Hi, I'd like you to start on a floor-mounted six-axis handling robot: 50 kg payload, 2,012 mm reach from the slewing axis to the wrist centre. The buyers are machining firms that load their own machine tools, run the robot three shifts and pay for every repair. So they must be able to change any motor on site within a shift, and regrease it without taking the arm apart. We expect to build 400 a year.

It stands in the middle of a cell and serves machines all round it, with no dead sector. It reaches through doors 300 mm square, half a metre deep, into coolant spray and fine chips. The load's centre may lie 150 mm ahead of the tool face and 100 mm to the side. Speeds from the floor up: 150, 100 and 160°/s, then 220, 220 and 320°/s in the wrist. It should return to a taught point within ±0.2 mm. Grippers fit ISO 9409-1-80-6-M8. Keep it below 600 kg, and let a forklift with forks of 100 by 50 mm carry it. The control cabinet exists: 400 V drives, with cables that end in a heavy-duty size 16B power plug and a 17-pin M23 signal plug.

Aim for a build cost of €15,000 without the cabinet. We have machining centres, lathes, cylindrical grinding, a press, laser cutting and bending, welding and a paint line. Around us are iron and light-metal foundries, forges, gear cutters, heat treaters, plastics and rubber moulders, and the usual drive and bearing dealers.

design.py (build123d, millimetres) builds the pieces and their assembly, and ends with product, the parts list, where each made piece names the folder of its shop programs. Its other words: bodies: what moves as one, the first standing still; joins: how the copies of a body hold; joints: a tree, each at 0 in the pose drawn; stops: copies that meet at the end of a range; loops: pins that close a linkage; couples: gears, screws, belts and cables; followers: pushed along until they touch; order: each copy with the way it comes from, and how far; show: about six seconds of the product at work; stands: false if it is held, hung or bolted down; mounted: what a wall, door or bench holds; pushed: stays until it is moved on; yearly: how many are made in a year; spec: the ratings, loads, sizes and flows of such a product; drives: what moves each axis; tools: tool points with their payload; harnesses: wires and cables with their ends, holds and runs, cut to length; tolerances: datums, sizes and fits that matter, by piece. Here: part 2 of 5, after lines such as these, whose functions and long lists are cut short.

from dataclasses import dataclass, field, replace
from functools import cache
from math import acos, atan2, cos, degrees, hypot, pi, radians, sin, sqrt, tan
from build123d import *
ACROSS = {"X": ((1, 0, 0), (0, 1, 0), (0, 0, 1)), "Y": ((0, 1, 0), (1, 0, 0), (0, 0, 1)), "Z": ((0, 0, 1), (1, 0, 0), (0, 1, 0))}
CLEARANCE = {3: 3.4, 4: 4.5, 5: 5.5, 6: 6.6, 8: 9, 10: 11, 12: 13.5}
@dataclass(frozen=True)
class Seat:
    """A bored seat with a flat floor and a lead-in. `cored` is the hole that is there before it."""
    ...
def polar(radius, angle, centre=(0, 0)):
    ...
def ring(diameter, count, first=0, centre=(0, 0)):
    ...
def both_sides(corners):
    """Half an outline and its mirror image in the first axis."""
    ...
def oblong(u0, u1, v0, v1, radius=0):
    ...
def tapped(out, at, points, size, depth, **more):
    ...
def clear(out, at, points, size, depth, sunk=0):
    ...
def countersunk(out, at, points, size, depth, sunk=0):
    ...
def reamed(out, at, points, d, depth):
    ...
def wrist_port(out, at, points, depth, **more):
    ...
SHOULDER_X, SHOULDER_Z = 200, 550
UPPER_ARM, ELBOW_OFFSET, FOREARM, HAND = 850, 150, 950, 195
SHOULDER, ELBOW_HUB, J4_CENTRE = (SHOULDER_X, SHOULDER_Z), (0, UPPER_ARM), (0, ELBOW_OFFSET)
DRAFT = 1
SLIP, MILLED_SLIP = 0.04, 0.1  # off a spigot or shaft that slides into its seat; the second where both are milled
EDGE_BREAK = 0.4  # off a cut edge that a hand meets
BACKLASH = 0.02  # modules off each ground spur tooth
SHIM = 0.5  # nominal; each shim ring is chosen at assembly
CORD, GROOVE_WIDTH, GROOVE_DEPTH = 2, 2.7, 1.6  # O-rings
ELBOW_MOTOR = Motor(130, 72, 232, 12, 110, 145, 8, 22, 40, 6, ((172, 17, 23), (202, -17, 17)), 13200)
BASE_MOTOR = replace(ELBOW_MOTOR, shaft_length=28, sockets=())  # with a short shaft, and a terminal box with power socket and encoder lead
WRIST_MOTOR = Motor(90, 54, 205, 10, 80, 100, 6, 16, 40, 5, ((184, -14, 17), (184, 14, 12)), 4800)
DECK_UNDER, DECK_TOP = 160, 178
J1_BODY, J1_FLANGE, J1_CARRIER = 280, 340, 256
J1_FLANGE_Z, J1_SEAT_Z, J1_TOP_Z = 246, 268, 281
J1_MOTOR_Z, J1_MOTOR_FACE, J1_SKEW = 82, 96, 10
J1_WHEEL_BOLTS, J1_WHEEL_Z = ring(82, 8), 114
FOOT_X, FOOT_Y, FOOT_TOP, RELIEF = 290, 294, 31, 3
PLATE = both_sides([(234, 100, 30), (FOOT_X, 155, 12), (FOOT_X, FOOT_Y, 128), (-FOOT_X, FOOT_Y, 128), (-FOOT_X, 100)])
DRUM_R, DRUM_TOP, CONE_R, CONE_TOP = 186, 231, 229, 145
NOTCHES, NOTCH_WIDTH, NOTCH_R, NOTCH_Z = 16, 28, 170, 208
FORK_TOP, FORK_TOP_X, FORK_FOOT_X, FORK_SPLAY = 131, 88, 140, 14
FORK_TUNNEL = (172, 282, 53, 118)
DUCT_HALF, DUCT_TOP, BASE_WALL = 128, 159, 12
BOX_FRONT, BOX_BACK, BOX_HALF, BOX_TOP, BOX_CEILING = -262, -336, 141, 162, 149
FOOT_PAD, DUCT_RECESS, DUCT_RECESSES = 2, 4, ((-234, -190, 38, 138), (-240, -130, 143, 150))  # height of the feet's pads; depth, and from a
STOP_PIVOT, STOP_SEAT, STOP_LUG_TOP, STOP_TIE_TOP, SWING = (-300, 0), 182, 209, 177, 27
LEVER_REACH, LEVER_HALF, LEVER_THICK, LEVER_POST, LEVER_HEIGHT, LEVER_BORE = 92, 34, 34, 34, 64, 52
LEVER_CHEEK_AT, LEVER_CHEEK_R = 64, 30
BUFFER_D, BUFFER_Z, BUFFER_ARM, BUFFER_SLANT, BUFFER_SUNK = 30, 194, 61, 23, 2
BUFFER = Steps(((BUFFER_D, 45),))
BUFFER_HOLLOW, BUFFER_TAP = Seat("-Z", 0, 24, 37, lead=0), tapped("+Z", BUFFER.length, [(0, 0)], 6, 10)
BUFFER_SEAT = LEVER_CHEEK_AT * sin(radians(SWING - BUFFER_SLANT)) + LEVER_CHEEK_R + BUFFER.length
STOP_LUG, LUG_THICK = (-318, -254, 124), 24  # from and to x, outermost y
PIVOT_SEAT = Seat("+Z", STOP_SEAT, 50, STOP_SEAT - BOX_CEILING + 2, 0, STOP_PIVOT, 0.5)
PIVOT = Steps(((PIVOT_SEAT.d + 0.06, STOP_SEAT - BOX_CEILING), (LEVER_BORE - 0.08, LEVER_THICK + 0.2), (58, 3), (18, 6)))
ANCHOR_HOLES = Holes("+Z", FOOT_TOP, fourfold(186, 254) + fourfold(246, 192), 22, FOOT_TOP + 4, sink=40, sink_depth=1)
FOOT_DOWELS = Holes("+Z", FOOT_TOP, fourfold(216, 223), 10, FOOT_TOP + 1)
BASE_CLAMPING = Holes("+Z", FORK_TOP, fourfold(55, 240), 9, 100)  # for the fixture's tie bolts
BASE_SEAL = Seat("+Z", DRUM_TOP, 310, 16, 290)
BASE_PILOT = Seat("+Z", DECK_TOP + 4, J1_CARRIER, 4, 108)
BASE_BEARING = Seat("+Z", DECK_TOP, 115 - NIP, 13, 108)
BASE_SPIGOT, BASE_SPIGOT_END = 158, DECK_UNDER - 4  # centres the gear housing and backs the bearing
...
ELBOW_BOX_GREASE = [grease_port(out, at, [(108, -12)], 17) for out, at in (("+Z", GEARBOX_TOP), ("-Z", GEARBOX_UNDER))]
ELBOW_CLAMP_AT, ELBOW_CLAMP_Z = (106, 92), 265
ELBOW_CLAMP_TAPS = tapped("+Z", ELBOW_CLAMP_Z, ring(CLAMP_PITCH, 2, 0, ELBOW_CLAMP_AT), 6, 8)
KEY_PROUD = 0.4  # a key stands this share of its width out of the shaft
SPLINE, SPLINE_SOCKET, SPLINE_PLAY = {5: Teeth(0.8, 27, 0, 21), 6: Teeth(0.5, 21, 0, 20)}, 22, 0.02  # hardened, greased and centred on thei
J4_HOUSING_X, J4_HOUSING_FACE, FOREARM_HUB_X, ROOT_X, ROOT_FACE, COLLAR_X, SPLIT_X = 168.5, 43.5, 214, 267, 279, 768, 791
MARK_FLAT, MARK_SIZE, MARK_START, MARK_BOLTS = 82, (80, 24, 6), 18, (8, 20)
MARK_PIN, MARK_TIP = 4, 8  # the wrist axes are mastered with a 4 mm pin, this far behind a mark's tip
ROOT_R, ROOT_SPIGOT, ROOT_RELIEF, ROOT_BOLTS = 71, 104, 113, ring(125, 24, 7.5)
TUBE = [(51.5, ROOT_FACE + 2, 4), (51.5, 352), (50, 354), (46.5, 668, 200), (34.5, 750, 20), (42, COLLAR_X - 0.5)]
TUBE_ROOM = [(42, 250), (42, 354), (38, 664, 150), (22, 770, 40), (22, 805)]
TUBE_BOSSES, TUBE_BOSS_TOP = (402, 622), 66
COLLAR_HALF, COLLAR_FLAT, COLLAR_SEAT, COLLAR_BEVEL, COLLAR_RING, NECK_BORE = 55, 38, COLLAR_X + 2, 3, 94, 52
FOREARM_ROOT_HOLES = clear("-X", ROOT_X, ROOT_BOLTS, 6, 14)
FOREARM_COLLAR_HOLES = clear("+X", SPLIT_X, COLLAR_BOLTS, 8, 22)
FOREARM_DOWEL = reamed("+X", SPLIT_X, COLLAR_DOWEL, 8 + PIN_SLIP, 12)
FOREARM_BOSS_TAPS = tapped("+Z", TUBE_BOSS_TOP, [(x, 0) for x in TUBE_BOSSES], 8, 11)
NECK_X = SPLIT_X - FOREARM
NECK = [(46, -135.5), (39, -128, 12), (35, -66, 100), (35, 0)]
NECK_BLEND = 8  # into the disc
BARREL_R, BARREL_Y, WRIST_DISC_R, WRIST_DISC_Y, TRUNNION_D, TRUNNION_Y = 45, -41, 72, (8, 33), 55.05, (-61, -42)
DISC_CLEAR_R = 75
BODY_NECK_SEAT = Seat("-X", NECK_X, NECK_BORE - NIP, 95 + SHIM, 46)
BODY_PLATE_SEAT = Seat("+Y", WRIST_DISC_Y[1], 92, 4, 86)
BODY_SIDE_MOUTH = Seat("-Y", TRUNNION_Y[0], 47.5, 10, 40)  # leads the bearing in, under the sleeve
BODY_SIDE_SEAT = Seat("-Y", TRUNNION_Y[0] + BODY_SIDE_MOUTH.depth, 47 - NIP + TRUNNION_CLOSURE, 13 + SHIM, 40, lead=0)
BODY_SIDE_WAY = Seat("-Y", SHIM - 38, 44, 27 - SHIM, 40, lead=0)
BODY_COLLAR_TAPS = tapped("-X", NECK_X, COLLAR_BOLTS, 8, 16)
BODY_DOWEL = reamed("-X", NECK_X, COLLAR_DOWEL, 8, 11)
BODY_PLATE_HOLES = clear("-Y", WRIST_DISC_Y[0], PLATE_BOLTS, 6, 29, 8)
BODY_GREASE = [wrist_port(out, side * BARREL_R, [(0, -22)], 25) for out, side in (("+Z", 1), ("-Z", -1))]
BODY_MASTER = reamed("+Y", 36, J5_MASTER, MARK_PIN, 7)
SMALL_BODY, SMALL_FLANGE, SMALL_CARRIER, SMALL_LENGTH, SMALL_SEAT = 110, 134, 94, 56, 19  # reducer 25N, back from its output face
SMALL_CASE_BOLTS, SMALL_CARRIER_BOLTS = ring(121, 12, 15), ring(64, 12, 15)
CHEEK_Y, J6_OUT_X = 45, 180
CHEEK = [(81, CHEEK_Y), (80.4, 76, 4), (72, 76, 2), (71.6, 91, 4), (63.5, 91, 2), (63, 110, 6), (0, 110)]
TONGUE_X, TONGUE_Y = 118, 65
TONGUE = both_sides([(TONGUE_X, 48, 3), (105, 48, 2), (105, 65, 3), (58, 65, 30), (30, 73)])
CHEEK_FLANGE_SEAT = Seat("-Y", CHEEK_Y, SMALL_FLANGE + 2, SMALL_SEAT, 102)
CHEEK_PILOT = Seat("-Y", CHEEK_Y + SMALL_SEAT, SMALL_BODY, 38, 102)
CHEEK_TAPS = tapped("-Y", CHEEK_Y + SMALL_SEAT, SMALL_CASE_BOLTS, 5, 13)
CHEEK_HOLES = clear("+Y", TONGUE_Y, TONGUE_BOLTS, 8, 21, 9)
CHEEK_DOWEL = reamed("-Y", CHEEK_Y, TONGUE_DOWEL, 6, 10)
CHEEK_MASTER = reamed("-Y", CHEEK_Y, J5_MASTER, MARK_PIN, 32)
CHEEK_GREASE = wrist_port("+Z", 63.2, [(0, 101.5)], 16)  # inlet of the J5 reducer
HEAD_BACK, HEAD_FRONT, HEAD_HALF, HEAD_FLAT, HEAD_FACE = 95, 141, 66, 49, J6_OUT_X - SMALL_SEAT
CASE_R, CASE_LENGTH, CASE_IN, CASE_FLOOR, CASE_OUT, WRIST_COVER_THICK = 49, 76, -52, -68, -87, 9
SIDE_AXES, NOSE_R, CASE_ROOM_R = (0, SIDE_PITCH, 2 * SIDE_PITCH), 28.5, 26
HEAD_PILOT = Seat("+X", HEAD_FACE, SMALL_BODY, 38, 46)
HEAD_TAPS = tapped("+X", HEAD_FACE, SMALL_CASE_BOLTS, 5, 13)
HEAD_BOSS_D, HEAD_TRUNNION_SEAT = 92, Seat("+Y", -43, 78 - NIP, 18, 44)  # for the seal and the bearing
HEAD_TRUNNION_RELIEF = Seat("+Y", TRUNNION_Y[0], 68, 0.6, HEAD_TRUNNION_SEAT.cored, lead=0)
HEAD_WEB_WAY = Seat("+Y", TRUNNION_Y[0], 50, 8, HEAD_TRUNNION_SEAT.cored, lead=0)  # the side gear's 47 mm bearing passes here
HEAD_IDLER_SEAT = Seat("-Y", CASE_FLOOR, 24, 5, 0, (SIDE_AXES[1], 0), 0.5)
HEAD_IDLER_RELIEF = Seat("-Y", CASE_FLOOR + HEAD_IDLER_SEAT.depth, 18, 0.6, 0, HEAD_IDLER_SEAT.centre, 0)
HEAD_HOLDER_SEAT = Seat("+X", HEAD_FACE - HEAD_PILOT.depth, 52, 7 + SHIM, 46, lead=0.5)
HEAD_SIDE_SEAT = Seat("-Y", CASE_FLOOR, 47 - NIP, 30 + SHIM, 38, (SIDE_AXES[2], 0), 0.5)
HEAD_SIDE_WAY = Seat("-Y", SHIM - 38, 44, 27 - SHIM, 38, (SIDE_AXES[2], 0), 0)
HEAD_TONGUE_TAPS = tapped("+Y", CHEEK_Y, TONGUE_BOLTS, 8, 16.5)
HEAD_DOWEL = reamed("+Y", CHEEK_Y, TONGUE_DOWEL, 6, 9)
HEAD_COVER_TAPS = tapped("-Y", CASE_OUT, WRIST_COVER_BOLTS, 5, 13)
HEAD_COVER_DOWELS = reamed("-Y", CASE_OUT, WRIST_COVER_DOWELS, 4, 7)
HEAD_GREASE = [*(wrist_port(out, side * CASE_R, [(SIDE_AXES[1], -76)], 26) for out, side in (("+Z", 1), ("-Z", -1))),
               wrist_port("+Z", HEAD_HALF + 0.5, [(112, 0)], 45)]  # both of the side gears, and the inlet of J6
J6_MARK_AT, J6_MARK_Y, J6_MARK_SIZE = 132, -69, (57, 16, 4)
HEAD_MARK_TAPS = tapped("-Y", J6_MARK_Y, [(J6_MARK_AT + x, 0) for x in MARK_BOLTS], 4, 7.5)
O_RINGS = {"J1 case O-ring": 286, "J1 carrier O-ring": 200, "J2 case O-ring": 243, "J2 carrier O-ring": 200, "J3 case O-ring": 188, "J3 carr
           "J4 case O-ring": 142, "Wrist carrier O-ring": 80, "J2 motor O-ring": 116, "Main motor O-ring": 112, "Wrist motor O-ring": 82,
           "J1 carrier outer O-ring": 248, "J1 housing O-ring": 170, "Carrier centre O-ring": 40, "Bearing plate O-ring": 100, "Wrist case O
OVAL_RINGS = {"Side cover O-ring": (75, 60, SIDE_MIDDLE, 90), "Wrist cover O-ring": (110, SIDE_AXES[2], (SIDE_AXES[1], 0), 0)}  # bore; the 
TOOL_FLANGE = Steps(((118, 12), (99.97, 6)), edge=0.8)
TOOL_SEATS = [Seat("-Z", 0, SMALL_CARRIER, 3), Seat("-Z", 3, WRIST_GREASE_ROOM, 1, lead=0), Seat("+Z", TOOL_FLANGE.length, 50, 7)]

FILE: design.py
TOOL_GREASE = wrist_port("+Z", TOOL_FLANGE.length - TOOL_SEATS[2].depth, [(0, 0)], 13)  # outlet of J6
# The pilot centres the flange, and a diamond pin, pressed into it with its lands across the radius, only clocks it
CARRIER_DOWEL, DIAMOND_HEAD, DIAMOND_WIDTH, DIAMOND_LAND, DIAMOND_PRESS = [(26.5, 0)], 4.5, 3.2, 1.2, 0.02
TOOL_CLOCKING = reamed("-Z", TOOL_SEATS[0].depth, CARRIER_DOWEL, 4, 6)
TOOL_MASTER = reamed("-X", -TOOL_FLANGE.outside[0][0] / 2, [(0, J6_MARK_AT + J6_MARK_SIZE[0] - MARK_TIP - HAND + TOOL_FLANGE.length)], MARK_PIN, 6)
TOOL_FLANGE_HOLES = clear("+Z", TOOL_FLANGE.length, SMALL_CARRIER_BOLTS, 6, 16, 6.5)
TOOL_TAPS = tapped("+Z", TOOL_FLANGE.length, ring(80, 6), 8, 18)
TOOL_DOWEL = reamed("+Z", TOOL_FLANGE.length, [(0, 40)], 8, 8)


# ================================================================ features
def point(axis, at, u=0, v=0):
    along, first, second = map(Vector, ACROSS[axis[-1]])
    return along * at + first * u + second * v


def spot(out, at=0, u=0, v=0, turn=0):
    """A place whose Z looks toward `out`."""
    way = point(out, -1 if out[0] == "-" else 1)
    return Plane(point(out, at, u, v), x_dir=ACROSS[out[-1]][1], z_dir=way).location * Rot(0, 0, turn)


def outline(corners):
    """A sketch through corners (u, v) or (u, v, radius)."""
    if sum(a[0] * b[1] - a[1] * b[0] for a, b in zip(corners, [*corners[1:], corners[0]])) < 0:
        corners = corners[::-1]
    face = Face(Wire.make_polygon([corner[:2] for corner in corners]))
    for u, v, *radius in corners:
        if radius and radius[0]:
            face = face.fillet_2d(radius[0], [face.vertices().sort_by_distance((u, v, 0))[0]])
    return face if face.normal_at().Z > 0 else -face


def prism(axis, start, end, corners, draft=0, edge=0, foot=0, mode=Mode.ADD):
    """Extrudes an outline along an axis; `edge` rounds its far end and `foot` its near one."""
    place = spot(("+" if end > start else "-") + axis, start)
    flip = Plane(place).y_dir.dot(point(axis, 0, 0, 1))
    with BuildPart(mode=Mode.PRIVATE) as block:
        extrude(outline([(u, v * flip, *rest) for u, v, *rest in corners]), abs(end - start), taper=draft)
        for radius, which in ((edge, -1), (foot, 0)):
            if radius:
                fillet(block.faces().sort_by(Axis.Z)[which].edges(), radius)
    add(place * block.part, mode=mode)


def spun(axis, profile, centre=(0, 0), mode=Mode.ADD):
    """Revolves a profile of (radius, height) or (radius, height, corner) about an axis."""
    with BuildPart(mode=Mode.PRIVATE) as round_part:
        revolve(Plane.XZ * outline(profile), Axis.Z)
    add(spot("+" + axis, 0, *centre, turn=7) * round_part.part, mode=mode)


def rod(axis, start, end, d, centre=(0, 0), bore=0, mode=Mode.ADD):
    spun(axis, [(bore / 2, start), (d / 2, start), (d / 2, end), (bore / 2, end)], centre, mode)


def mouths(holes):
    return [holes.frame * spot(holes.out, holes.at, *at) for at in holes.points]


def drill(*groups):
    """Cuts holes with their threads, sinks and drill points."""
    cuts = []
    for holes in groups:
        r, mouth = holes.d / 2, max(holes.thread, holes.d) / 2
        if holes.sink_depth:
            wall = [(holes.sink / 2, 2), (holes.sink / 2, -holes.sink_depth), (mouth, -holes.sink_depth)]
        elif holes.sink:
            wall = [(holes.sink / 2, 1), (holes.sink / 2, 0), (mouth, mouth - holes.sink / 2)]
        else:
            wall = [(mouth, 0.5)]
        if holes.thread:
            wall += [(mouth, -holes.thread_depth), (r, -holes.thread_depth)]
        wall.append((r, -holes.depth))
        tip = -holes.depth - r / tan(radians(59))
        with BuildPart(mode=Mode.PRIVATE) as tool:
            spun("Z", [(0, wall[0][1]), *wall, (0, tip)])
        cuts += [place * tool.part for place in mouths(holes)]
    add(cuts, clean=False, mode=Mode.SUBTRACT)


def bore(*seats):
    """Cuts seats, each with its lead-in."""
    cuts = []
    for seat in seats:
        r = seat.d / 2
        mouth = [(r + seat.lead + 0.5, 0.5), (r, -seat.lead)] if seat.lead else [(r, 0.5)]
        with BuildPart(mode=Mode.PRIVATE) as tool:
            spun("Z", [(0, 0.5), *mouth, (r, -seat.depth), (0, -seat.depth)])
        cuts.append(spot(seat.out, seat.at, *seat.centre) * tool.part)
    add(cuts, clean=False, mode=Mode.SUBTRACT)


def stepped(steps, edge, side):
    """(radius, z) along one wall of a round piece, its proud corners chamfered; side is 1 outside and -1 inside."""
    points, z = [], 0
    for k, (d, length) in enumerate(steps):
        for other, at, way in ((k - 1, z, 1), (k + 1, z + length, -1)):
            drop = side * (d - steps[other][0]) / 2 if 0 <= other < len(steps) else edge
            cut = min(edge, drop) if drop > 0.2 else 0
            points += [(d / 2 - side * cut, at), (d / 2, at + way * cut)][::way]
        z += length
    return [p for k, p in enumerate(points) if k == 0 or hypot(p[0] - points[k - 1][0], p[1] - points[k - 1][1]) > 1e-6]


def turned(steps, start=0, axis="Z"):
    inside = stepped(steps.inside, steps.edge, -1) if steps.inside else [(0, 0), (0, steps.length)]
    spun(axis, [(r, start + z) for r, z in stepped(steps.outside, steps.edge, 1) + inside[::-1]])


def gap_angle(module, count, backlash, r):
    """Half the angle between two involute teeth at a radius, in radians."""
    pressure = acos(min(1, module * count / 2 * cos(radians(20)) / r))
    return (pi * module / 2 + backlash) / (module * count) - tan(radians(20)) + radians(20) + tan(pressure) - pressure


def tooth_gap(module, count, backlash):
    """The room between two involute teeth, centred on +X."""
    pitch_r = module * count / 2
    base_r, root_r, over_r = pitch_r * cos(radians(20)), pitch_r - 1.25 * module, pitch_r + 1.3 * module

    def flank(r, side):
        half = gap_angle(module, count, backlash, r)
        return r * cos(half), side * r * sin(half)

    start = max(base_r, root_r)
    with BuildSketch(mode=Mode.PRIVATE) as gap:
        with BuildLine():
            for side in (1, -1):
                Spline([flank(start + (over_r - start) * k / 5, side) for k in range(6)])
                if root_r < start:
                    Line(flank(root_r, side), flank(start, side))
            ThreePointArc(flank(root_r, 1), (root_r, 0), flank(root_r, -1))
            Line(flank(over_r, 1), flank(over_r, -1))
        make_face()
    return gap.sketch.face()


def cut_teeth(teeth, backlash=BACKLASH):
    gap = Solid.extrude(Pos(0, 0, teeth.start - 0.1) * tooth_gap(teeth.module, teeth.count, backlash * teeth.module), (0, 0, teeth.width + 0.2))
    add([Rot(0, 0, 360 * (k + 0.5) / teeth.count) * gap for k in range(teeth.count)], clean=False, mode=Mode.SUBTRACT)


def spline_socket(teeth):
    """The section of the broach that cuts the mate of a splined shaft."""
    radii = [teeth.module * (teeth.count / 2 + height) for height in (-1.1, -0.6, 0, 0.55, 1.15)]
    flank = [(r, 180 / teeth.count - degrees(gap_angle(teeth.module, teeth.count, -SPLINE_PLAY, r))) for r in radii]
    return [polar(r, 360 * k / teeth.count + side * half) for k in range(teeth.count) for side in (-1, 1) for r, half in flank[::-side]]


def keyway_top(shaft, key):
    return shaft / 2 + KEY_PROUD * key + 0.3


def keyway(shaft, key, start, end):
    prism("Z", start, end, oblong(0, keyway_top(shaft, key), -key / 2, key / 2), mode=Mode.SUBTRACT)


def hexagon(across_flats):
    return list(ring(across_flats / cos(radians(30)), 6))


def ring_groove(inner, z, way, axis="Z"):
    """The groove of an O-ring in the face at z, whose metal lies toward `way`."""
    rod(axis, z, z + way * GROOVE_DEPTH, inner + CORD + GROOVE_WIDTH, bore=inner + CORD - GROOVE_WIDTH, mode=Mode.SUBTRACT)


def oval(name, wider=0):
    """The face within the middle line of a cover's O-ring, in the plane y = 0."""
    inner, straight, middle, angle = OVAL_RINGS[name]
    with BuildSketch(Plane.XZ, mode=Mode.PRIVATE) as shape:
        with Locations(middle):
            SlotCenterToCenter(straight, inner + CORD - 2 * straight / pi + wider, rotation=angle)
    return shape.sketch.face()


def oval_groove(name):
    extrude(oval(name, GROOVE_WIDTH) - oval(name, -GROOVE_WIDTH), GROOVE_DEPTH, dir=(0, -1, 0), mode=Mode.SUBTRACT)


def octagon(half, flat, corner):
    """A square with cut corners, in (y, z); its upright sides lean in from the parting at z = 0."""
    side = [(half - 0.8, -flat, corner), (half, 0), (half - 0.8, flat, corner), (flat, half, corner), (-flat, half, corner)]
    return side + [(-u, -v, *rest) for u, v, *rest in side]


# ================================================================ castings
# Each is its outside less its cored rooms; `stock` is what the foundry leaves on the machined faces.
def lug_face(x, side, behind=0):
    """(x, y) on the slanted seat of a buffer, or so far behind it."""
    return x, side * ((BUFFER_SEAT + behind) / cos(radians(BUFFER_SLANT)) + (x - STOP_PIVOT[0]) * tan(radians(BUFFER_SLANT)))


def stop_lug(side):
    back, front, outside = STOP_LUG
    corners = [lug_face(back, side, -2), lug_face(front, side, -2), (BOX_FRONT - 2, side * outside), lug_face(BOX_FRONT - 12, side, LUG_THICK), lug_face(back, side, LUG_THICK)]
    return [(*corner, 4) for corner in corners]


def base_outside(stock=0):
    with BuildPart() as feet:
        prism("Z", RELIEF, -stock, PLATE, DRAFT)
        for axis, half in (("Y", FORK_FOOT_X), ("X", 150)):
            prism(axis, -400, 400, [(-half, RELIEF + 1), (half, RELIEF + 1), (half + 6, -8), (-half - 6, -8)], mode=Mode.SUBTRACT)
    with BuildPart() as plate:
        prism("Z", RELIEF, FOOT_TOP, PLATE, DRAFT, edge=3)
        for axis in "XY":
            prism(axis, -400, 400, [(-148, FOOT_TOP - FOOT_PAD), (148, FOOT_TOP - FOOT_PAD), (154, FOOT_TOP + 4), (-154, FOOT_TOP + 4)], mode=Mode.SUBTRACT)
    with BuildPart() as fork:
        slope = (FORK_FOOT_X - FORK_TOP_X) / (FORK_TOP - FOOT_TOP)
        for z in (FOOT_TOP - 5, FORK_TOP):
            x, y = FORK_TOP_X + slope * (FORK_TOP - z), FOOT_Y - (z - RELIEF) * tan(radians(DRAFT))
            inner = x + (y - 120) * tan(radians(FORK_SPLAY))
            with BuildSketch(Plane.XY.offset(z)):
                Polygon((x, y), (-x, y), (-inner, 120), (inner, 120), align=None)
        loft(ruled=True)
        fillet(fork.faces().sort_by(Axis.Z)[-1].edges().filter_by(Axis.X, reverse=True), 14)
        fillet(fork.faces().sort_by(Axis.Y)[-1].edges().sort_by(Axis.Z)[1:], 4)
    with BuildPart() as base:
        add([plate.part, feet.part])
        spun("Z", [(0, FOOT_TOP - 4), (CONE_R + 0.5, FOOT_TOP - 4), (DRUM_R + 0.5, CONE_TOP, 30), (DRUM_R - 1, DRUM_TOP + stock), (0, DRUM_TOP + stock)])
        add([fork.part, Rot(0, 0, 180) * fork.part])
        prism("Z", RELIEF, DUCT_TOP, oblong(BOX_FRONT - 20, -100, -DUCT_HALF - 1, DUCT_HALF + 1), DRAFT, edge=8)
        prism("Z", RELIEF, BOX_TOP, oblong(BOX_BACK - 20, BOX_FRONT, -BOX_HALF - 1, BOX_HALF + 1, 6), DRAFT, edge=3)
        prism("X", BOX_BACK - stock, -400, oblong(-200, 200, -20, 300), mode=Mode.SUBTRACT)
        # Pivot and lugs of the swinging stop, on a pad that ties them together
        spun("Z", [(0, DUCT_TOP), (LEVER_HALF, DUCT_TOP), (LEVER_HALF - 0.5, STOP_SEAT + stock), (0, STOP_SEAT + stock)], STOP_PIVOT)
        prism("Z", DUCT_TOP - 2, STOP_TIE_TOP, oblong(BOX_BACK + 1, STOP_LUG[1] + 2, -108, 108, 5), DRAFT, edge=2)
        for side in (1, -1):
            prism("Z", DUCT_TOP - 4, STOP_LUG_TOP + stock, stop_lug(side), DRAFT)
            for recess in DUCT_RECESSES:
                prism("Y", side * (DUCT_HALF - DUCT_RECESS), side * (DUCT_HALF + 2), oblong(*recess, 3), mode=Mode.SUBTRACT)
        for k in range(NOTCHES):
            corners = [Vector(u, v).rotate(Axis.Z, 360 * k / NOTCHES) for u, v, _ in oblong(NOTCH_R, DRUM_R + 10, -NOTCH_WIDTH / 2, NOTCH_WIDTH / 2)]
            prism("Z", DRUM_TOP + 6, NOTCH_Z, [(c.X, c.Y, 4) for c in corners], 2 * DRAFT, mode=Mode.SUBTRACT)
    return base.part


def base_rooms(stock=0):
    y0, y1, z0, z1 = FORK_TUNNEL
    with BuildPart() as rooms:
        spun("Z", [(0, -10), (CONE_R - 14, -10), (CONE_R - 14, FOOT_TOP, 20), (DRUM_R - 13, CONE_TOP - 3, 20), (DRUM_R - 13, DECK_UNDER + 2, 10),
                   (132, DECK_UNDER + 2), (130 - stock, DECK_UNDER - stock), (BASE_SPIGOT / 2 + 4, DECK_UNDER - stock),
                   (BASE_SPIGOT / 2 + 3, BASE_SPIGOT_END - stock), (BASE_BEARING.cored / 2, BASE_SPIGOT_END - stock),
                   (BASE_BEARING.cored / 2, BASE_PILOT.at), (162, BASE_PILOT.at, 6), (162, NOTCH_Z - 8, 6), (BASE_SEAL.cored / 2, NOTCH_Z, 4),
                   (BASE_SEAL.cored / 2, DRUM_TOP + 10), (0, DRUM_TOP + 10)])
        prism("Z", -20, 300, oblong(-300, 300, 9 - y0, y0 - 9), mode=Mode.INTERSECT)
        prism("X", -100, BOX_FRONT - 14, oblong(BASE_WALL - DUCT_HALF, DUCT_HALF - BASE_WALL, -10, BOX_CEILING, 6))
        prism("X", BOX_FRONT - BASE_WALL, BOX_BACK - 10, oblong(-LID_OPENING, LID_OPENING, -10, BOX_CEILING, 6))
        for side in (1, -1):
            prism("X", -185, 185, oblong(side * y0, side * y1, z0, z1, 6))
            prism("Z", -10, z0 - BASE_WALL, oblong(-120, 120, side * (y0 + 4), side * (y1 - 2), 12), edge=6)
    return rooms.part


def floor_outline(lap, back=BOX_BACK):
    """The opening under the base, grown by `lap`."""
    with BuildSketch(mode=Mode.PRIVATE) as opening:
        Circle(CONE_R - 14 + lap)
        Rectangle(2 * FOOT_X, 2 * (FORK_TUNNEL[0] - 9 + lap), mode=Mode.INTERSECT)
        add(outline(oblong(back, 0, -LID_OPENING - lap, LID_OPENING + lap)))
        fillet([corner for corner in opening.vertices() if corner.X > back + 1 and abs(corner.Y) > 1], 16)
    return opening.sketch.face()


def make_base():
    with BuildPart() as base:
        add(base_outside())
        add(base_rooms(), mode=Mode.SUBTRACT)
        for side in (1, -1):  # seats of the buffers
            prism("Z", STOP_TIE_TOP + 1, STOP_LUG_TOP + 1, [lug_face(x, side, y) for x, y, _ in oblong(STOP_LUG[0] - 1, STOP_LUG[1] + 1, -10, 0)], mode=Mode.SUBTRACT)
        r = (BASE_SPIGOT - MILLED_SLIP) / 2
        spun("Z", [(r, DECK_UNDER), (r + 8, DECK_UNDER), (r + 8, BASE_SPIGOT_END - 1), (r - 1.5, BASE_SPIGOT_END - 1), (r, BASE_SPIGOT_END + 0.5)], mode=Mode.SUBTRACT)
        extrude(Pos(0, 0, FLOOR_SEAT) * floor_outline(FLOOR_LAP + 1, BOX_BACK - 30), FLOOR_SEAT + 1, dir=(0, 0, -1), mode=Mode.SUBTRACT)
        bore(BASE_SEAL, BASE_PILOT, BASE_BEARING, PIVOT_SEAT)
        drill(ANCHOR_HOLES, FOOT_DOWELS, BASE_CLAMPING, BASE_CARRIER_HOLES, BASE_HOUSING_TAPS, BASE_LID_TAPS, BASE_FLOOR_TAPS, BASE_POINTER_TAPS,
              BASE_EARTH_TAPS, BASE_CLAMP_HOLES, BASE_DRAIN_HOLE, BASE_J1_GREASE, BASE_MASTER, *BASE_BUFFER_HOLES)
    return base.part


def gear_housing_outside(stock=0):
    half = BASE_MOTOR.square / 2
    with BuildPart() as pot:
        spun("Z", [(0, POT_UNDER - stock), (38.5, POT_UNDER - stock), (39, POT_UNDER + 0.5), (POT_R - 1.3, POT_UNDER + 0.5, 10), (POT_R, POT_FLANGE_Z - 1, 2),
                   (POT_FLANGE_R - 0.4, POT_FLANGE_Z - 1, 1), (POT_FLANGE_R, DECK_UNDER + stock), (0, DECK_UNDER + stock)])
        prism("X", -J1_MOTOR_FACE - stock, -120, oblong(-80, 80, 100, 200), mode=Mode.SUBTRACT)
        prism("X", -J1_MOTOR_FACE - stock, 18 - J1_MOTOR_FACE, oblong(-half, half, J1_MOTOR_Z - half, J1_MOTOR_Z + half + 0.5, 10))
        spun("X", [(0, -80), (SUMP_R, -80), (SUMP_R, -46, 8), (0, -45)], (0, J1_MOTOR_Z))  # sump under the pinion
    return pot.part


def gear_housing_rooms():
    with BuildPart() as rooms:
        spun("Z", [(0, 60), (POT_TUBE_SEAT.cored / 2, 60), (POT_TUBE_SEAT.cored / 2, POT_FLOOR), (POT_ROOM, POT_FLOOR, 5), (POT_ROOM, 175), (0, 175)])
        spun("X", [(0, -110), (POT_PILOT.cored / 2, -110), (POT_PILOT.cored / 2, -53, 3), (0, -53)], (0, J1_MOTOR_Z))
    return rooms.part


def make_j1_gear_housing():
    with BuildPart() as pot:
        add(gear_housing_outside())
        add(gear_housing_rooms(), mode=Mode.SUBTRACT)
        ring_groove(O_RINGS["J1 housing O-ring"], DECK_UNDER, -1)
        bore(POT_SEAT, POT_CLIP_FACE, POT_TUBE_SEAT, POT_PILOT)
        drill(POT_HOLES, POT_MOTOR_TAPS, POT_GREASE)
    return pot.part


def on_web(along, out):
    """(x, z) down the turret's sloping web from where it leaves the shell, and out from its face."""
    return polar(along, 180 + WEB_SLOPE, polar(SHELL_R - 1 + out, WEB_SLOPE - 90, SHOULDER))

def turret_outside(stock=0):
    with BuildPart() as web:
        prism("Y", WEB_FLARE - 10, WALL_OUT - 1, [on_web(0, 0), on_web(222, 0), on_web(240, -WEB_THICK), on_web(0, -WEB_THICK)])
        prism("X", 0, 400, [(SHELL_RIM + 1, 480), (SHELL_RIM + 1, 440, 120), (WEB_FLARE, TURRET_TOP + 3), (WALL_OUT, TURRET_CEILING),
                            (WALL_OUT, TURRET_UNDER), (-150, TURRET_UNDER), (-150, 480)], mode=Mode.SUBTRACT)
    with BuildPart() as heel:
        loft([Plane.XZ.offset(-y) * outline(corners) for y, corners in HEEL.items()], ruled=True)
    with BuildPart() as turret:
        spun("Z", [(0, TURRET_UNDER), (TURRET_FLANGE_R - 0.4, TURRET_UNDER, 2), (TURRET_FLANGE_R, TURRET_FLANGE_TOP, 2), (TURRET_R + 0.6, TURRET_FLANGE_TOP, 4),
                   (TURRET_R, TURRET_TOP, 5), (0, TURRET_TOP)])
        spun("Y", [(0, SHELL_RIM), (SHELL_R - 0.5, SHELL_RIM, 4), (SHELL_R + 0.7, MOTOR_FACE), (SHELL_R - 0.5, WALL_OUT + 1, 4), (SKIRT_R, WALL_OUT + 1),
                   (SKIRT_R - 1, J2_SEAT_Y + stock), (0, J2_SEAT_Y + stock)], SHOULDER)
        prism("Y", WALL_IN, WALL_OUT, UPRIGHT, DRAFT, edge=3)
        prism("Y", *GUSSET_Y, GUSSET, DRAFT)
        add([web.part, heel.part])
        # Blends at the upright's foot
        prism("X", -150, 150, [(WALL_IN - 9, TURRET_TOP - 0.3), (WALL_IN + 0.2, TURRET_TOP - 0.3, 6), (WALL_IN + 0.2, TURRET_TOP + 6.5), (WALL_OUT - 0.2, TURRET_TOP + 6.5),
                               (WALL_OUT - 0.2, TURRET_TOP - 0.3, 6), (WALL_OUT + 9, TURRET_TOP - 0.3), (WALL_OUT, TURRET_TOP - 5), (WALL_IN, TURRET_TOP - 5)])
        prism("Y", WALL_IN - 1, WALL_OUT + 1, ARCH, mode=Mode.SUBTRACT)
        prism("Y", SHELL_RIM, SHELL_RIM + 20, GUSSET_WINDOW, mode=Mode.SUBTRACT)
        for pad in TURRET_PADS:
            prism("Y", WALL_OUT - 1, WALL_OUT + PAD_HEIGHT + stock, oblong(*pad, 6), 3 * DRAFT)
        # Socket for a dress-pack post, J1 striker, stop blocks and zero mark of J2
        spun("Z", [(0, TURRET_TOP - 1), (POST_R + 1, TURRET_TOP - 1), (POST_R, POST_TOP, 2), (POST_R - 8, POST_TOP, 2), (POST_R - 10, TURRET_TOP + 2, 5), (0, TURRET_TOP + 2)], POST_AT)
        for corners, under in (STRIKER, STRIKER_ROOT):
            prism("Z", STRIKER_TOP, under, corners, DRAFT)
        for side, root, length in ((1, 50, 60), (-1, WALL_IN + 4, 40)):
            corners = ((J2_STOP_FACE, 155), (J2_STOP_FACE, 204), (J2_STOP_FACE + length, 192), (J2_STOP_FACE + length, 145))
            with BuildPart(mode=Mode.PRIVATE) as stop:
                prism("Y", root, J2_STOP_TOP, [(side * u, v, 3) for u, v in corners])
            add(J2_STOPS[side] * stop.part)
        notched = both_sides([(34, 0), (40, 3), (40, 9, 2), (-8, 15)])
        prism("Y", WALL_IN, J2_SEAT_Y, [(SHOULDER_X + v, SHOULDER_Z + SHELL_R + u, *corner) for u, v, *corner in notched])
    return turret.part


def turret_rooms(stock=0):
    with BuildPart() as rooms:
        r = TURRET_PILOT.cored / 2
        spun("Z", [(0, TURRET_UNDER - 5), (J1_FLANGE / 2 - 3, TURRET_UNDER - 5), (J1_FLANGE / 2 - 3, J1_SEAT_Z - 3, 3), (r, J1_SEAT_Z - 3), (r, TURRET_CEILING, 6),
                   (60, TURRET_CEILING), (56, TURRET_SEAL.at), (TURRET_SEAL.cored / 2, TURRET_SEAL.at), (TURRET_SEAL.cored / 2, TURRET_TOP + 1), (0, TURRET_TOP + 1)])
        r = TURRET_J2_PILOT.cored / 2
        spun("Y", [(0, SHELL_RIM - 12), (SHELL_ROOM + 1, SHELL_RIM - 12), (SHELL_ROOM - 1, MOTOR_FACE + 3, 6), (128, MOTOR_FACE + 3), (125 - stock, MOTOR_FACE - stock),
                   (TURRET_MOTOR_PILOT.cored / 2, MOTOR_FACE - stock), (TURRET_MOTOR_PILOT.cored / 2, J2_BACK_Y - 3), (r, J2_BACK_Y - 3, 4),
                   (r, J2_SEAT_Y + 10), (0, J2_SEAT_Y + 10)], SHOULDER)
    return rooms.part


def make_turret():
    with BuildPart() as turret:
        add(turret_outside())
        add(turret_rooms(), mode=Mode.SUBTRACT)
        for side in (1, -1):
            prism("Y", side * FLANGE_FLAT, side * (FLANGE_FLAT + 5), oblong(-40, 40, TURRET_UNDER - 1, TURRET_FLANGE_TOP + 1), mode=Mode.SUBTRACT)
        bore(TURRET_FLANGE_SEAT, TURRET_PILOT, TURRET_SEAL, TURRET_J2_PILOT, TURRET_MOTOR_PILOT, TURRET_J2_MASTER)
        drill(TURRET_J1_TAPS, TURRET_J2_TAPS, TURRET_MOTOR_TAPS, TURRET_CLAMP_TAPS, GUSSET_CLAMP_TAPS, TURRET_J1_GREASE, TURRET_J2_GREASE,
              TURRET_J1_MASTER, TURRET_J2_LOCK, TURRET_WITNESS, *TURRET_BUFFER_TAPS)
    return turret.part


def arm_section(row, wall=0):
    """A bevelled box across the upper arm; its flats fall away from the parting at x = 0."""
    z, half, inner, outer, in_x, in_y, out_x, out_y = row
    half, inner, outer, ease = half - wall, inner + wall, outer - wall, 0.5 * wall
    fall = tan(radians(DRAFT)) * half
    side = [(half - in_x + ease, inner + fall), (half, inner + in_y - ease), (half, outer - out_y + ease), (half - out_x + ease, outer - fall)]
    corner = ARM_EDGE - ease
    return Pos(0, 0, z) * outline([(0, inner), *((x, y, corner) for x, y in side), (0, outer), *((-x, y, corner) for x, y in side[::-1])])


def upper_arm_outside(stock=0):
    with BuildPart() as ends:
        prism("Y", 90, 360, [(-250, -200), (250, -200), polar(250, 13.5), (0, 0), polar(250, 166.5)])
        prism("Y", 90, 360, [(-200, 1000), (200, 1000), polar(200, -4, ELBOW_HUB), ELBOW_HUB, polar(200, 184, ELBOW_HUB)])
        rod("Y", 80, 370, 2 * HUB_R, mode=Mode.SUBTRACT)
        rod("Y", 80, 370, 2 * TOP_R, ELBOW_HUB, mode=Mode.SUBTRACT)
    with BuildPart() as apron:  # raised arc under the elbow's lugs
        spun("Y", [(100, 186), (150, 186, 3), (154, 215), (100, 215)], ELBOW_HUB)
        prism("Y", 180, 220, oblong(-66, 66, 680, 800), mode=Mode.INTERSECT)
    with BuildPart() as striker:  # of J3
        prism("X", -J3_STRIKER, J3_STRIKER, [(121, -116, 2), (121, -147, 2), (190, -147), (190, -85), (137, -85), (137, -116, 3)])
    with BuildPart() as arm:
        loft([arm_section(row) for row in ARM_ROWS])
        add(ends.part, mode=Mode.SUBTRACT)
        rod("Y", SKIRT_Y - stock, POCKET_FLOOR + 5, 2 * SKIRT_R)
        rod("Y", ARM_J3_PILOT.at - stock, 215, 2 * TOP_BOSS_R, ELBOW_HUB)
        add([apron.part, J3_STOP * striker.part])
        width, height = ARM_PAD_SIZE
        for z, top, inside in ARM_PADS:
            prism("Y", inside + 6, top, oblong(-width / 2, width / 2, z - height / 2, z + height / 2, 14), 3 * DRAFT, edge=2)
        # Mastering lug, J2 striker and zero mark of J3
        prism("Y", *ARM_LUG_Y, [(-ARM_LUG_R - 6, -140), (-ARM_LUG_R, ARM_LUG_Z - ARM_LUG_R, 26), (ARM_LUG_R, ARM_LUG_Z - ARM_LUG_R, 26), (ARM_LUG_R + 6, -140)], edge=3, foot=3)
        prism("Y", 197, SKIRT_Y + 5, oblong(-J2_STRIKER, J2_STRIKER, SKIRT_R - 4, 204, 3), edge=1)
        prism("Y", *ARM_MARK_Y, [(80, UPPER_ARM - 26), (ARM_MARK_X, UPPER_ARM - 16, 3), (ARM_MARK_X, UPPER_ARM + 16, 3), (80, UPPER_ARM + 26)], edge=2, foot=2)
    return arm.part


def upper_arm_rooms(stock=0):
    with BuildPart() as rooms:
        loft([arm_section(row, ARM_WALL) for row in ARM_ROWS[3:11]])
        rod("Y", 100, POCKET_FLOOR + 9, 2 * SKIRT_R + 6, mode=Mode.SUBTRACT)
        rod("Y", 100, SCOOP_FLOOR + 6, 2 * ELBOW_COVER_R + 8, ELBOW_HUB, mode=Mode.SUBTRACT)
        for z, top, inside in ARM_PADS:  # seats of the cable clamps
            prism("Y", inside, top, oblong(-30, 30, z - 15, z + 15, 5), mode=Mode.SUBTRACT)
        for side in (1, -1):
            prism("Y", *ARM_RIB_Y, [(side * x, *rest) for x, *rest in ARM_RIB], mode=Mode.SUBTRACT)
            prism("Y", *ARM_HAUNCH_Y, [(side * x, *rest) for x, *rest in ARM_HAUNCH], mode=Mode.SUBTRACT)
        rod("Y", 190, ARM_EARTH_TAP.at + stock, ARM_EARTH_BOSS, ARM_EARTH_TAP.points[0], mode=Mode.SUBTRACT)
        spun("Y", [(0, POCKET_FLOOR + stock), (SHOULDER_COVER_R - stock, POCKET_FLOOR + stock), (SHOULDER_COVER_R + 1, POCKET_FLOOR - 1), (POCKET_R, POCKET_FLOOR - 1, 3),
                   (POCKET_R + 2, 340), (0, 340)])
        spun("Y", [(0, TOP_POCKET_FLOOR), (TOP_POCKET_R - 1, TOP_POCKET_FLOOR, 3), (TOP_POCKET_R, SCOOP_FLOOR + stock), (ELBOW_COVER_R - stock, SCOOP_FLOOR + stock),
                   (ELBOW_COVER_R + 1, SCOOP_FLOOR - 1), (SCOOP_R, SCOOP_FLOOR - 1, 10), (SCOOP_R + 115 * tan(radians(SCOOP_SLOPE)), SCOOP_FLOOR + 114),
                   (0, SCOOP_FLOOR + 114)], ELBOW_HUB)
        spun("Y", [(0, SKIRT_Y - 10), (ARM_SKIRT.d / 2 - 4, SKIRT_Y - 10), (ARM_SKIRT.d / 2 - 4, ARM_SEAL.at - 3, 3), (ARM_SEAL.cored / 2, ARM_SEAL.at - 3),
                   (ARM_SEAL.cored / 2, ARM_J2_PILOT.at, 2), (0, ARM_J2_PILOT.at)])
    return rooms.part


def make_upper_arm():
    with BuildPart() as arm:
        add(upper_arm_outside())
        add(upper_arm_rooms(), mode=Mode.SUBTRACT)
        bore(ARM_SKIRT, ARM_SEAL, ARM_J2_PILOT, ARM_J3_PILOT)
        drill(ARM_J2_HOLES, ARM_J3_HOLES, ARM_COVER_TAPS, ARM_TOP_COVER_TAPS, ARM_LUG_HOLE, ARM_MARK_HOLE, ARM_EARTH_TAP, *ARM_CLAMP_HOLES, ARM_BUFFER_TAP,
              ARM_J2_GREASE, ARM_J3_GREASE)
    return arm.part


def elbow_outside(stock=0):
    half = ELBOW_MOTOR.square / 2 + 3
    with BuildPart() as strut:
        prism("Y", 0, DISC_Y + 1, GEARBOX, DRAFT)
        rod("Y", DISC_Y, GEARBOX_LEFT, 3 * GEARBOX_TOP)
        fillet(strut.edges(Select.NEW), STRUT_BLEND)
        prism("Y", MOTOR_FACE, GEARBOX_LEFT, ELBOW_STRUT, DRAFT, mode=Mode.INTERSECT)
    with BuildPart() as elbow:
        prism("Y", 0, GEARBOX_LEFT, GEARBOX, DRAFT, edge=2)
        prism("Y", 0, GEARBOX_RIGHT - stock, GEARBOX, DRAFT)
        spun("Y", [(0, DISC_Y), (DISC_R - 20, DISC_Y, 8), (DISC_R + 1, DISC_Y + 28, 16), (DISC_R, GEARBOX_LEFT, 2), (0, GEARBOX_LEFT)])
        prism("Y", GEARBOX_LEFT - 14, GEARBOX_LEFT, ELBOW_RIB, DRAFT)
        add(strut.part)
        prism("Y", DISC_Y + 2, MOTOR_FACE - stock, oblong(-half, half, -half, half, 8), 3 * DRAFT)
        spun("X", [(0, 146), (J4_PAD_R - 8, 146), (J4_PAD_R, 158, 6), (J4_PAD_R, GEARBOX_FRONT + stock), (0, GEARBOX_FRONT + stock)], J4_CENTRE)
        half = WRIST_MOTOR.square / 2 - 1
        for y, z in MOTOR_AT.values():
            prism("X", GEARBOX_BACK + 8, GEARBOX_BACK - stock, oblong(y - half, y + half, z - half, z + half, 4))
        for angle, lug, y0, y1 in ELBOW_LUGS:  # cast level, to stand on while it is milled
            corners = [Vector(corner).rotate(Axis.Z, angle) for corner in lug]
            prism("Y", y0, ELBOW_LUGS[0][3] if stock else y1, [(c.X, c.Y, 4) for c in corners], DRAFT)
        x, y = ELBOW_CLAMP_AT
        prism("Z", GEARBOX_TOP - 12, ELBOW_CLAMP_Z, oblong(x - 27, x + 28, y - 14, y + 14, 4))
    return elbow.part


def elbow_rooms(stock=0):
    with BuildPart() as rooms:
        prism("Y", GEARBOX_RIGHT + 13, GEARBOX_LEFT - 14, GEARBOX_ROOM, edge=3, foot=3)
        rod("X", GEARBOX_BACK, RETAINER_X + stock, RETAINER_D, J4_CENTRE, mode=Mode.SUBTRACT)
        prism("Y", DISC_Y + 18, GEARBOX_LEFT - 22, [(104, 80), (150, 80), (122, 28, 8)])
        prism("Y", GEARBOX_RIGHT - 10, GEARBOX_RIGHT + 20, oblong(*SIDE_WINDOW, 13))
        for at in SIDE_LARGE:  # bosses keep the cover's screws out of the grease
            rod("Y", GEARBOX_RIGHT, GEARBOX_RIGHT + 20, 18, at, mode=Mode.SUBTRACT)
        rod("X", 140, GEARBOX_FRONT + 10, ELBOW_J4_PILOT.cored, J4_CENTRE)
        for seat in ELBOW_WRIST_PILOTS:
            rod("X", GEARBOX_BACK - 10, GEARBOX_BACK + 20, seat.cored, seat.centre)
        r, small = ELBOW_J3_PILOT.cored / 2, ELBOW_MOTOR_PILOT.cored / 2
        spun("Y", [(0, 10), (small, 10), (small, J3_BACK_Y - 3), (r, J3_BACK_Y - 3, 3), (r, J3_SEAT_Y + 3), (J3_FLANGE / 2 - 3, J3_SEAT_Y + 3, 3),
                   (J3_FLANGE / 2 - 3, GEARBOX_LEFT + 10), (0, GEARBOX_LEFT + 10)])
    return rooms.part


def make_elbow_housing():
    with BuildPart() as elbow:
        add(elbow_outside())
        add(elbow_rooms(), mode=Mode.SUBTRACT)
        bore(ELBOW_MASTER, ELBOW_FLANGE_SEAT, ELBOW_J3_PILOT, ELBOW_MOTOR_PILOT, ELBOW_J4_PILOT, ELBOW_RETAINER_SEAT, ELBOW_BEARING, ELBOW_BEARING_RELIEF, *ELBOW_WRIST_PILOTS)
        drill(ELBOW_J3_TAPS, ELBOW_MOTOR_TAPS, ELBOW_J4_TAPS, ELBOW_WRIST_TAPS, ELBOW_J3_GREASE, ELBOW_LOCK, ELBOW_CLAMP_TAPS, *ELBOW_BOX_GREASE, *ELBOW_COVER_TAPS,
              ELBOW_RETAINER_TAPS)
    return elbow.part


def collar(face, back):
    """Half of the octagonal collar, from its machined face to its back."""
    prism("X", face, back, octagon(COLLAR_HALF, COLLAR_FLAT, 4))


def forearm_outside(stock=0):
    with BuildPart() as flange:
        collar(SPLIT_X + COLLAR_SEAT - COLLAR_X, COLLAR_X)
        chamfer(flange.faces().filter_by(Axis.X).edges(), COLLAR_BEVEL)  # cast, so that facing leaves broken edges
        rod("X", SPLIT_X, SPLIT_X + 4 + stock, NECK_BORE + 6)
    with BuildPart() as forearm:
        spun("X", [(0, ROOT_X - 4 - stock), (ROOT_R, ROOT_X - 4 - stock), (ROOT_R, ROOT_FACE + 2),
                   *TUBE, (42, COLLAR_X + 5), (0, COLLAR_X + 5)])
        add(flange.part)
        for x in TUBE_BOSSES:
            spun("Z", [(0, 40), (13, 40), (11, TUBE_BOSS_TOP, 3), (0, TUBE_BOSS_TOP)], (x, 0))
    return forearm.part


def forearm_rooms():
    with BuildPart() as rooms:
        spun("X", [(0, TUBE_ROOM[0][1]), *TUBE_ROOM, (0, TUBE_ROOM[-1][1])])
    return rooms.part


def make_forearm():
    with BuildPart() as forearm:
        add(forearm_outside())
        add(forearm_rooms(), mode=Mode.SUBTRACT)
        for face, d, way in ((ROOT_X, ROOT_SPIGOT, -1), (SPLIT_X, NECK_BORE, 1)):
            r = (d - SLIP) / 2
            spun("X", [(r, face), (80, face), (80, face + 5 * way), (r - 1.5, face + 5 * way), (r, face + 3.5 * way)], mode=Mode.SUBTRACT)
        for face, d, way in ((ROOT_FACE, ROOT_RELIEF, 1), (COLLAR_SEAT, COLLAR_RING, -1)):  # faces under the screw heads
            rod("X", face, face + 4 * way, 160, bore=d, mode=Mode.SUBTRACT)
        for face, way in ((ROOT_X, 1), (ROOT_FACE, -1)):  # edges of the root flange
            spun("X", [(ROOT_R - EDGE_BREAK, face), (ROOT_R + 1, face), (ROOT_R + 1, face + (1 + EDGE_BREAK) * way)], mode=Mode.SUBTRACT)
        drill(FOREARM_ROOT_HOLES, FOREARM_COLLAR_HOLES, FOREARM_DOWEL, FOREARM_BOSS_TAPS)
    return forearm.part


def wrist_body_outside(stock=0):
    y0, y1 = WRIST_DISC_Y
    with BuildPart() as blend:
        spun("X", [(0, NECK[0][1]), *NECK[:-1], (NECK[-1][0], 100), (0, 100)])
        spun("Y", [(0, y0 - 1.6), (WRIST_DISC_R, y0, 5), (WRIST_DISC_R, 60), (0, 60)])
        fillet(blend.edges(Select.NEW), NECK_BLEND)
        prism("Y", -20, y1, oblong(-100, 0, -60, 60), mode=Mode.INTERSECT)
    with BuildPart() as body:
        collar(NECK_X - stock, NECK_X + 23)
        spun("X", [(0, NECK_X + 10), (NECK[0][0], NECK_X + 10), *NECK, (0, 0)])
        spun("Y", [(0, TRUNNION_Y[0] - stock), (29.5, TRUNNION_Y[0] - stock), (29.5, BARREL_Y - 0.4), (BARREL_R, BARREL_Y, 6), (BARREL_R, y0 - 0.6, 4),
                   (WRIST_DISC_R, y0, 5), (WRIST_DISC_R, y1 + stock), (0, y1 + stock)])
        prism("Y", -25, -50, oblong(-72, -52, -9, 9, 3), 3 * DRAFT, edge=1.5)  # zero mark of J5
        add(blend.part)
    return body.part


def wrist_body_rooms():
    with BuildPart() as rooms:
        rod("X", NECK_X - 10, -5, BODY_NECK_SEAT.cored)
        spun("Y", [(0, -75), (BODY_SIDE_SEAT.cored / 2, -75), (BODY_SIDE_SEAT.cored / 2, 0), (30, 12), (BODY_PLATE_SEAT.cored / 2, 12, 3), (BODY_PLATE_SEAT.cored / 2, 45), (0, 45)])
    return rooms.part


def make_wrist_body():
    with BuildPart() as body:
        add(wrist_body_outside())
        add(wrist_body_rooms(), mode=Mode.SUBTRACT)
        r, (end, shoulder) = TRUNNION_D / 2, TRUNNION_Y
        spun("Y", [(r, shoulder), (35, shoulder), (35, end - 1), (r - 1.5, end - 1), (r, end + 0.5)], mode=Mode.SUBTRACT)
        rod("Y", WRIST_DISC_Y[1], CHEEK_Y, 2 * DISC_CLEAR_R, mode=Mode.SUBTRACT)
        bore(BODY_NECK_SEAT, BODY_PLATE_SEAT, BODY_SIDE_MOUTH, BODY_SIDE_SEAT, BODY_SIDE_WAY)
        drill(BODY_COLLAR_TAPS, BODY_DOWEL, BODY_PLATE_HOLES, BODY_MASTER, *BODY_GREASE)
    return body.part


def wrist_cheek_outside(stock=0):
    with BuildPart() as cheek:
        spun("Y", [(0, CHEEK_Y - 5), (CHEEK[0][0] + 0.1, CHEEK_Y - 5), *CHEEK[1:]])
        prism("Y", CHEEK_Y - 5, TONGUE_Y, TONGUE, DRAFT, edge=1.5)
        prism("Y", 0, CHEEK_Y - stock, oblong(-150, 150, -150, 150), mode=Mode.SUBTRACT)
    return cheek.part


def wrist_cheek_rooms():
    floor = CHEEK_PILOT.at + CHEEK_PILOT.depth + 1
    with BuildPart() as rooms:
        spun("Y", [(0, 30), (SMALL_FLANGE / 2 - 2, 30), (SMALL_FLANGE / 2 - 2, CHEEK_PILOT.at - 3, 3), (CHEEK_PILOT.cored / 2, CHEEK_PILOT.at - 3),
                   (CHEEK_PILOT.cored / 2, floor, 1), (0, floor)])
    return rooms.part


def make_wrist_cheek():
    with BuildPart() as cheek:
        add(wrist_cheek_outside())
        add(wrist_cheek_rooms(), mode=Mode.SUBTRACT)
        bore(CHEEK_FLANGE_SEAT, CHEEK_PILOT)
        drill(CHEEK_TAPS, CHEEK_HOLES, CHEEK_DOWEL, CHEEK_MASTER, CHEEK_GREASE)
    return cheek.part


def stadium(y, length, radius):
    """A sketch square to J5, round at the wrist centre and `length` ahead of it."""
    with BuildSketch(Plane.XZ.offset(-y), mode=Mode.PRIVATE) as shape:
        with Locations((length / 2, 0)):
            SlotCenterToCenter(length, 2 * radius)
    return shape.sketch

def wrist_head_outside(stock=0):
    with BuildPart() as head:
        prism("X", HEAD_BACK - 2, HEAD_FRONT, octagon(HEAD_HALF + 0.5, HEAD_FLAT, 4))
        prism("Y", -70, 70, both_sides([(HEAD_FRONT + 1, 70), (HEAD_BACK + 16, 70), (HEAD_BACK, 48), (HEAD_BACK - 1, 0)]), mode=Mode.INTERSECT)  # room for the neck
        prism("Z", -80, 80, oblong(80, TONGUE_X + 0.5 - stock, CHEEK_Y + stock, 80), mode=Mode.SUBTRACT)
        rod("X", HEAD_FRONT - 1, HEAD_FACE + stock, 2 * HEAD_HALF - 1)
        extrude(stadium(CASE_IN, CASE_LENGTH, CASE_R), CASE_IN - CASE_OUT + stock)
        spun("Y", [(0, CASE_IN - 5), (NOSE_R, CASE_IN - 5), (NOSE_R, -5, 8), (0, -4)], (SIDE_AXES[2], 0))
        spun("X", [(0, HEAD_BACK - 7), (NOSE_R - 1, HEAD_BACK - 6, 4), (NOSE_R - 1, HEAD_BACK + 2), (0, HEAD_BACK + 2)])
        rod("Y", CASE_IN - 1, HEAD_TRUNNION_SEAT.at, HEAD_BOSS_D)
        prism("Y", 4 - HEAD_HALF, J6_MARK_Y, oblong(HEAD_FRONT - 12, HEAD_FACE - 2, -10, 10, 3), 3 * DRAFT, edge=1)  # pad of the J6 zero mark
    return head.part


def wrist_head_rooms():
    with BuildPart() as rooms:
        extrude(stadium(CASE_FLOOR, SIDE_AXES[2], CASE_ROOM_R), 35)
        rod("Y", CASE_FLOOR - 1, HEAD_TRUNNION_SEAT.at + 5, HEAD_TRUNNION_SEAT.cored)
        rod("Y", CASE_FLOOR - 1, -11, HEAD_SIDE_SEAT.cored, HEAD_SIDE_SEAT.centre)
        floor = HEAD_FACE - HEAD_PILOT.depth + 3
        spun("X", [(0, HEAD_BACK), (HEAD_PILOT.cored / 2, HEAD_BACK, 3), (HEAD_PILOT.cored / 2, floor), (SMALL_BODY / 2 - 3, floor, 3),
                   (SMALL_BODY / 2 - 3, HEAD_FACE + 10), (0, HEAD_FACE + 10)])
    return rooms.part


def make_wrist_head():
    with BuildPart() as head:
        add(wrist_head_outside())
        add(wrist_head_rooms(), mode=Mode.SUBTRACT)
        bore(HEAD_PILOT, HEAD_HOLDER_SEAT, HEAD_TRUNNION_SEAT, HEAD_TRUNNION_RELIEF, HEAD_WEB_WAY, HEAD_IDLER_SEAT, HEAD_IDLER_RELIEF, HEAD_SIDE_SEAT, HEAD_SIDE_WAY)
        drill(HEAD_TAPS, HEAD_TONGUE_TAPS, HEAD_DOWEL, HEAD_COVER_TAPS, HEAD_COVER_DOWELS, HEAD_MARK_TAPS, *HEAD_GREASE)
    return head.part


# ================================================================ covers, sheet metal and the stop
def hole_circles(points, d):
    return [Pos(*at) * Face(Wire.make_circle(d / 2)) for at in points]


def lid_flat():
    with BuildSketch(mode=Mode.PRIVATE) as flat:
        add(outline(oblong(-LID_HALF, LID_HALF, *LID_Z, 5)))
        with Locations(POWER_AT):
            RectangleRounded(*POWER_CUTOUT, 2, mode=Mode.SUBTRACT)
        with Locations(BATTERY_AT):
            RectangleRounded(BATTERY_BOX[0] + 0.6, BATTERY_BOX[1] + 0.6, 4, mode=Mode.SUBTRACT)
        for points, d in (([SIGNAL_AT], SIGNAL_CUTOUT), (LID_BOLTS, CLEARANCE[5]), (BRACKET_BOLTS, CLEARANCE[4])):
            add(hole_circles(points, d), mode=Mode.SUBTRACT)
    return flat.sketch.face()


def make_connector_lid():
    with BuildPart() as lid:
        extrude(lid_flat(), LID_THICK)
        drill(*LID_TAPS)
    return lid.part


def make_lid_gasket():
    with BuildPart() as gasket:
        with BuildSketch():
            add(outline(oblong(-LID_HALF, LID_HALF, *LID_Z, 5)))
            add(outline(oblong(-LID_OPENING, LID_OPENING, FLOOR_SEAT + 3, BOX_CEILING, 6)), mode=Mode.SUBTRACT)
            add(hole_circles(LID_BOLTS, CLEARANCE[5]), mode=Mode.SUBTRACT)
        extrude(amount=GASKET_THICK)
    return gasket.part


def floor_flat():
    return floor_outline(FLOOR_LAP) - hole_circles([(0, 0)], FLOOR_DRAIN)  # what comes down the cable tube runs out here


def make_floor_plate():
    with BuildPart() as plate:
        extrude(floor_flat(), FLOOR_THICK, dir=(0, 0, 1))
        drill(FLOOR_HOLES)
    return plate.part


def make_floor_gasket():
    with BuildPart() as gasket:
        with BuildSketch():
            add(floor_outline(FLOOR_LAP))
            add([floor_outline(0, BOX_BACK - 1), *hole_circles(FLOOR_BOLTS, CLEARANCE[5])], mode=Mode.SUBTRACT)
        extrude(amount=GASKET_THICK)
    return gasket.part


def make_j1_wheel_shim():
    with BuildPart() as shim:
        with BuildSketch():
            Circle(44.9)
            Circle(37, mode=Mode.SUBTRACT)
            with PolarLocations(45, len(J1_WHEEL_BOLTS)):
                SlotOverall(13.5, CLEARANCE[5], mode=Mode.SUBTRACT)
        extrude(amount=SHIM)
    return shim.part


def make_board_bracket():
    heel, inner, toe = BRACKET_Y, BRACKET_Y - SHEET, BRACKET_Y - BRACKET_FOOT
    with BuildPart() as bracket:
        prism("Y", *BRACKET_Z, [(toe, 0), (heel, 0, BEND_R + SHEET), (heel, BRACKET_LEG), (inner, BRACKET_LEG), (inner, SHEET, BEND_R), (toe, SHEET)])
        drill(*BRACKET_TAPS)
    return bracket.part


def make_encoder_board():
    with BuildPart() as board:
        with BuildSketch():
            Rectangle(*BOARD_SIZE)
            add(hole_circles(BOARD_BOLTS, 3.2), mode=Mode.SUBTRACT)
        extrude(amount=BOARD_THICK)
    return board.part


def make_j1_zero_pointer():
    top, outer = POINTER_HEIGHT, BEND_R + SHEET
    with BuildPart() as pointer:
        prism("Y", -POINTER_WIDTH / 2, POINTER_WIDTH / 2, [(-POINTER_FOOT, 0), (0, 0, outer), (0, top - SHEET, BEND_R), (POINTER_TIP, top - SHEET),
                                                           (POINTER_TIP, top), (-SHEET, top, outer), (-SHEET, SHEET, BEND_R), (-POINTER_FOOT, SHEET)])
        drill(POINTER_HOLES)
    return pointer.part


def zero_mark(length, width, thick):
    with BuildPart() as mark:
        with BuildSketch():
            add(outline(both_sides([(length, 3, 1), (length - 10, width / 2, 2), (0, width / 2, 2)])))
            add(hole_circles([(x, 0) for x in MARK_BOLTS], CLEARANCE[4]), mode=Mode.SUBTRACT)
        extrude(amount=thick)
    return mark.part


def mark_hole(length, _, thick):
    return reamed("+Z", thick, [(length - MARK_TIP, 0)], MARK_PIN, thick + 1)


def make_j4_zero_mark():
    with BuildPart() as mark:
        add(zero_mark(*MARK_SIZE))
        drill(mark_hole(*MARK_SIZE))
    return mark.part


def make_j6_zero_mark():
    with BuildPart() as mark:
        add(zero_mark(*J6_MARK_SIZE))
        drill(mark_hole(*J6_MARK_SIZE))
    return mark.part


LEVER_EYE = Seat("-Z", 0, LEVER_BORE, LEVER_THICK + 1, lead=0.5)


def lever_outline():
    """Round at the eye, the cheeks and the tip, with tangents between them."""
    rounds = ((0, LEVER_HALF), (LEVER_CHEEK_AT, LEVER_CHEEK_R), (LEVER_REACH, LEVER_POST / 2 + 1))
    angles = [180, *(degrees(acos((r0 - r1) / (x1 - x0))) for (x0, r0), (x1, r1) in zip(rounds, rounds[1:])), 0]
    with BuildSketch(mode=Mode.PRIVATE) as shape:
        with BuildLine():
            arcs = [CenterArc((x, 0), r, start, end - start) for (x, r), start, end in zip(rounds, angles, angles[1:])]
            for last, arc in zip(arcs, arcs[1:]):
                Line(last @ 1, arc @ 0)
            mirror(about=Plane.XZ)
        make_face()
    return shape.sketch.face()


def make_stop_lever():
    r = LEVER_POST / 2
    with BuildPart() as lever:
        extrude(lever_outline(), LEVER_THICK, dir=(0, 0, 1))
        spun("Z", [(0, LEVER_THICK), (r, LEVER_THICK), (r, LEVER_HEIGHT - 1.5), (r - 1.5, LEVER_HEIGHT), (0, LEVER_HEIGHT)], (LEVER_REACH, 0))
        bore(LEVER_EYE)
    return lever.part


def make_stop_pivot():
    with BuildPart() as pivot:
        turned(PIVOT)
    return pivot.part


def make_stop_buffer():
    with BuildPart() as buffer:
        turned(BUFFER)
        bore(BUFFER_HOLLOW)
        drill(BUFFER_TAP)
    return buffer.part


def lobe(angle):
    return [(*polar(r, angle + a), corner) for r, a, corner in LOBE]


SHOULDER_COVER_HOLES = countersunk("+Y", COVER_THICK, SHOULDER_COVER_BOLTS, 4, COVER_THICK)
ELBOW_COVER_HOLES = countersunk("+Y", COVER_THICK, ELBOW_COVER_BOLTS, 4, COVER_THICK)


def make_shoulder_cover():
    with BuildPart() as cover:
        rod("Y", 0, COVER_THICK, 2 * SHOULDER_COVER_R)
        for angle in LOBES:
            prism("Y", COVER_THICK, COVER_THICK + LOBE_HEIGHT, lobe(angle))
        drill(SHOULDER_COVER_HOLES)
    return cover.part


def make_elbow_hub_cover():
    with BuildPart() as cover:
        rod("Y", 0, COVER_THICK, 2 * ELBOW_COVER_R)
        drill(ELBOW_COVER_HOLES)
    return cover.part


def make_elbow_side_cover():
    with BuildPart() as cover:
        prism("Y", 0, -SIDE_COVER_THICK, SIDE_COVER, edge=COVER_EDGE)
        oval_groove("Side cover O-ring")
        drill(*SIDE_COVER_HOLES)
    return cover.part
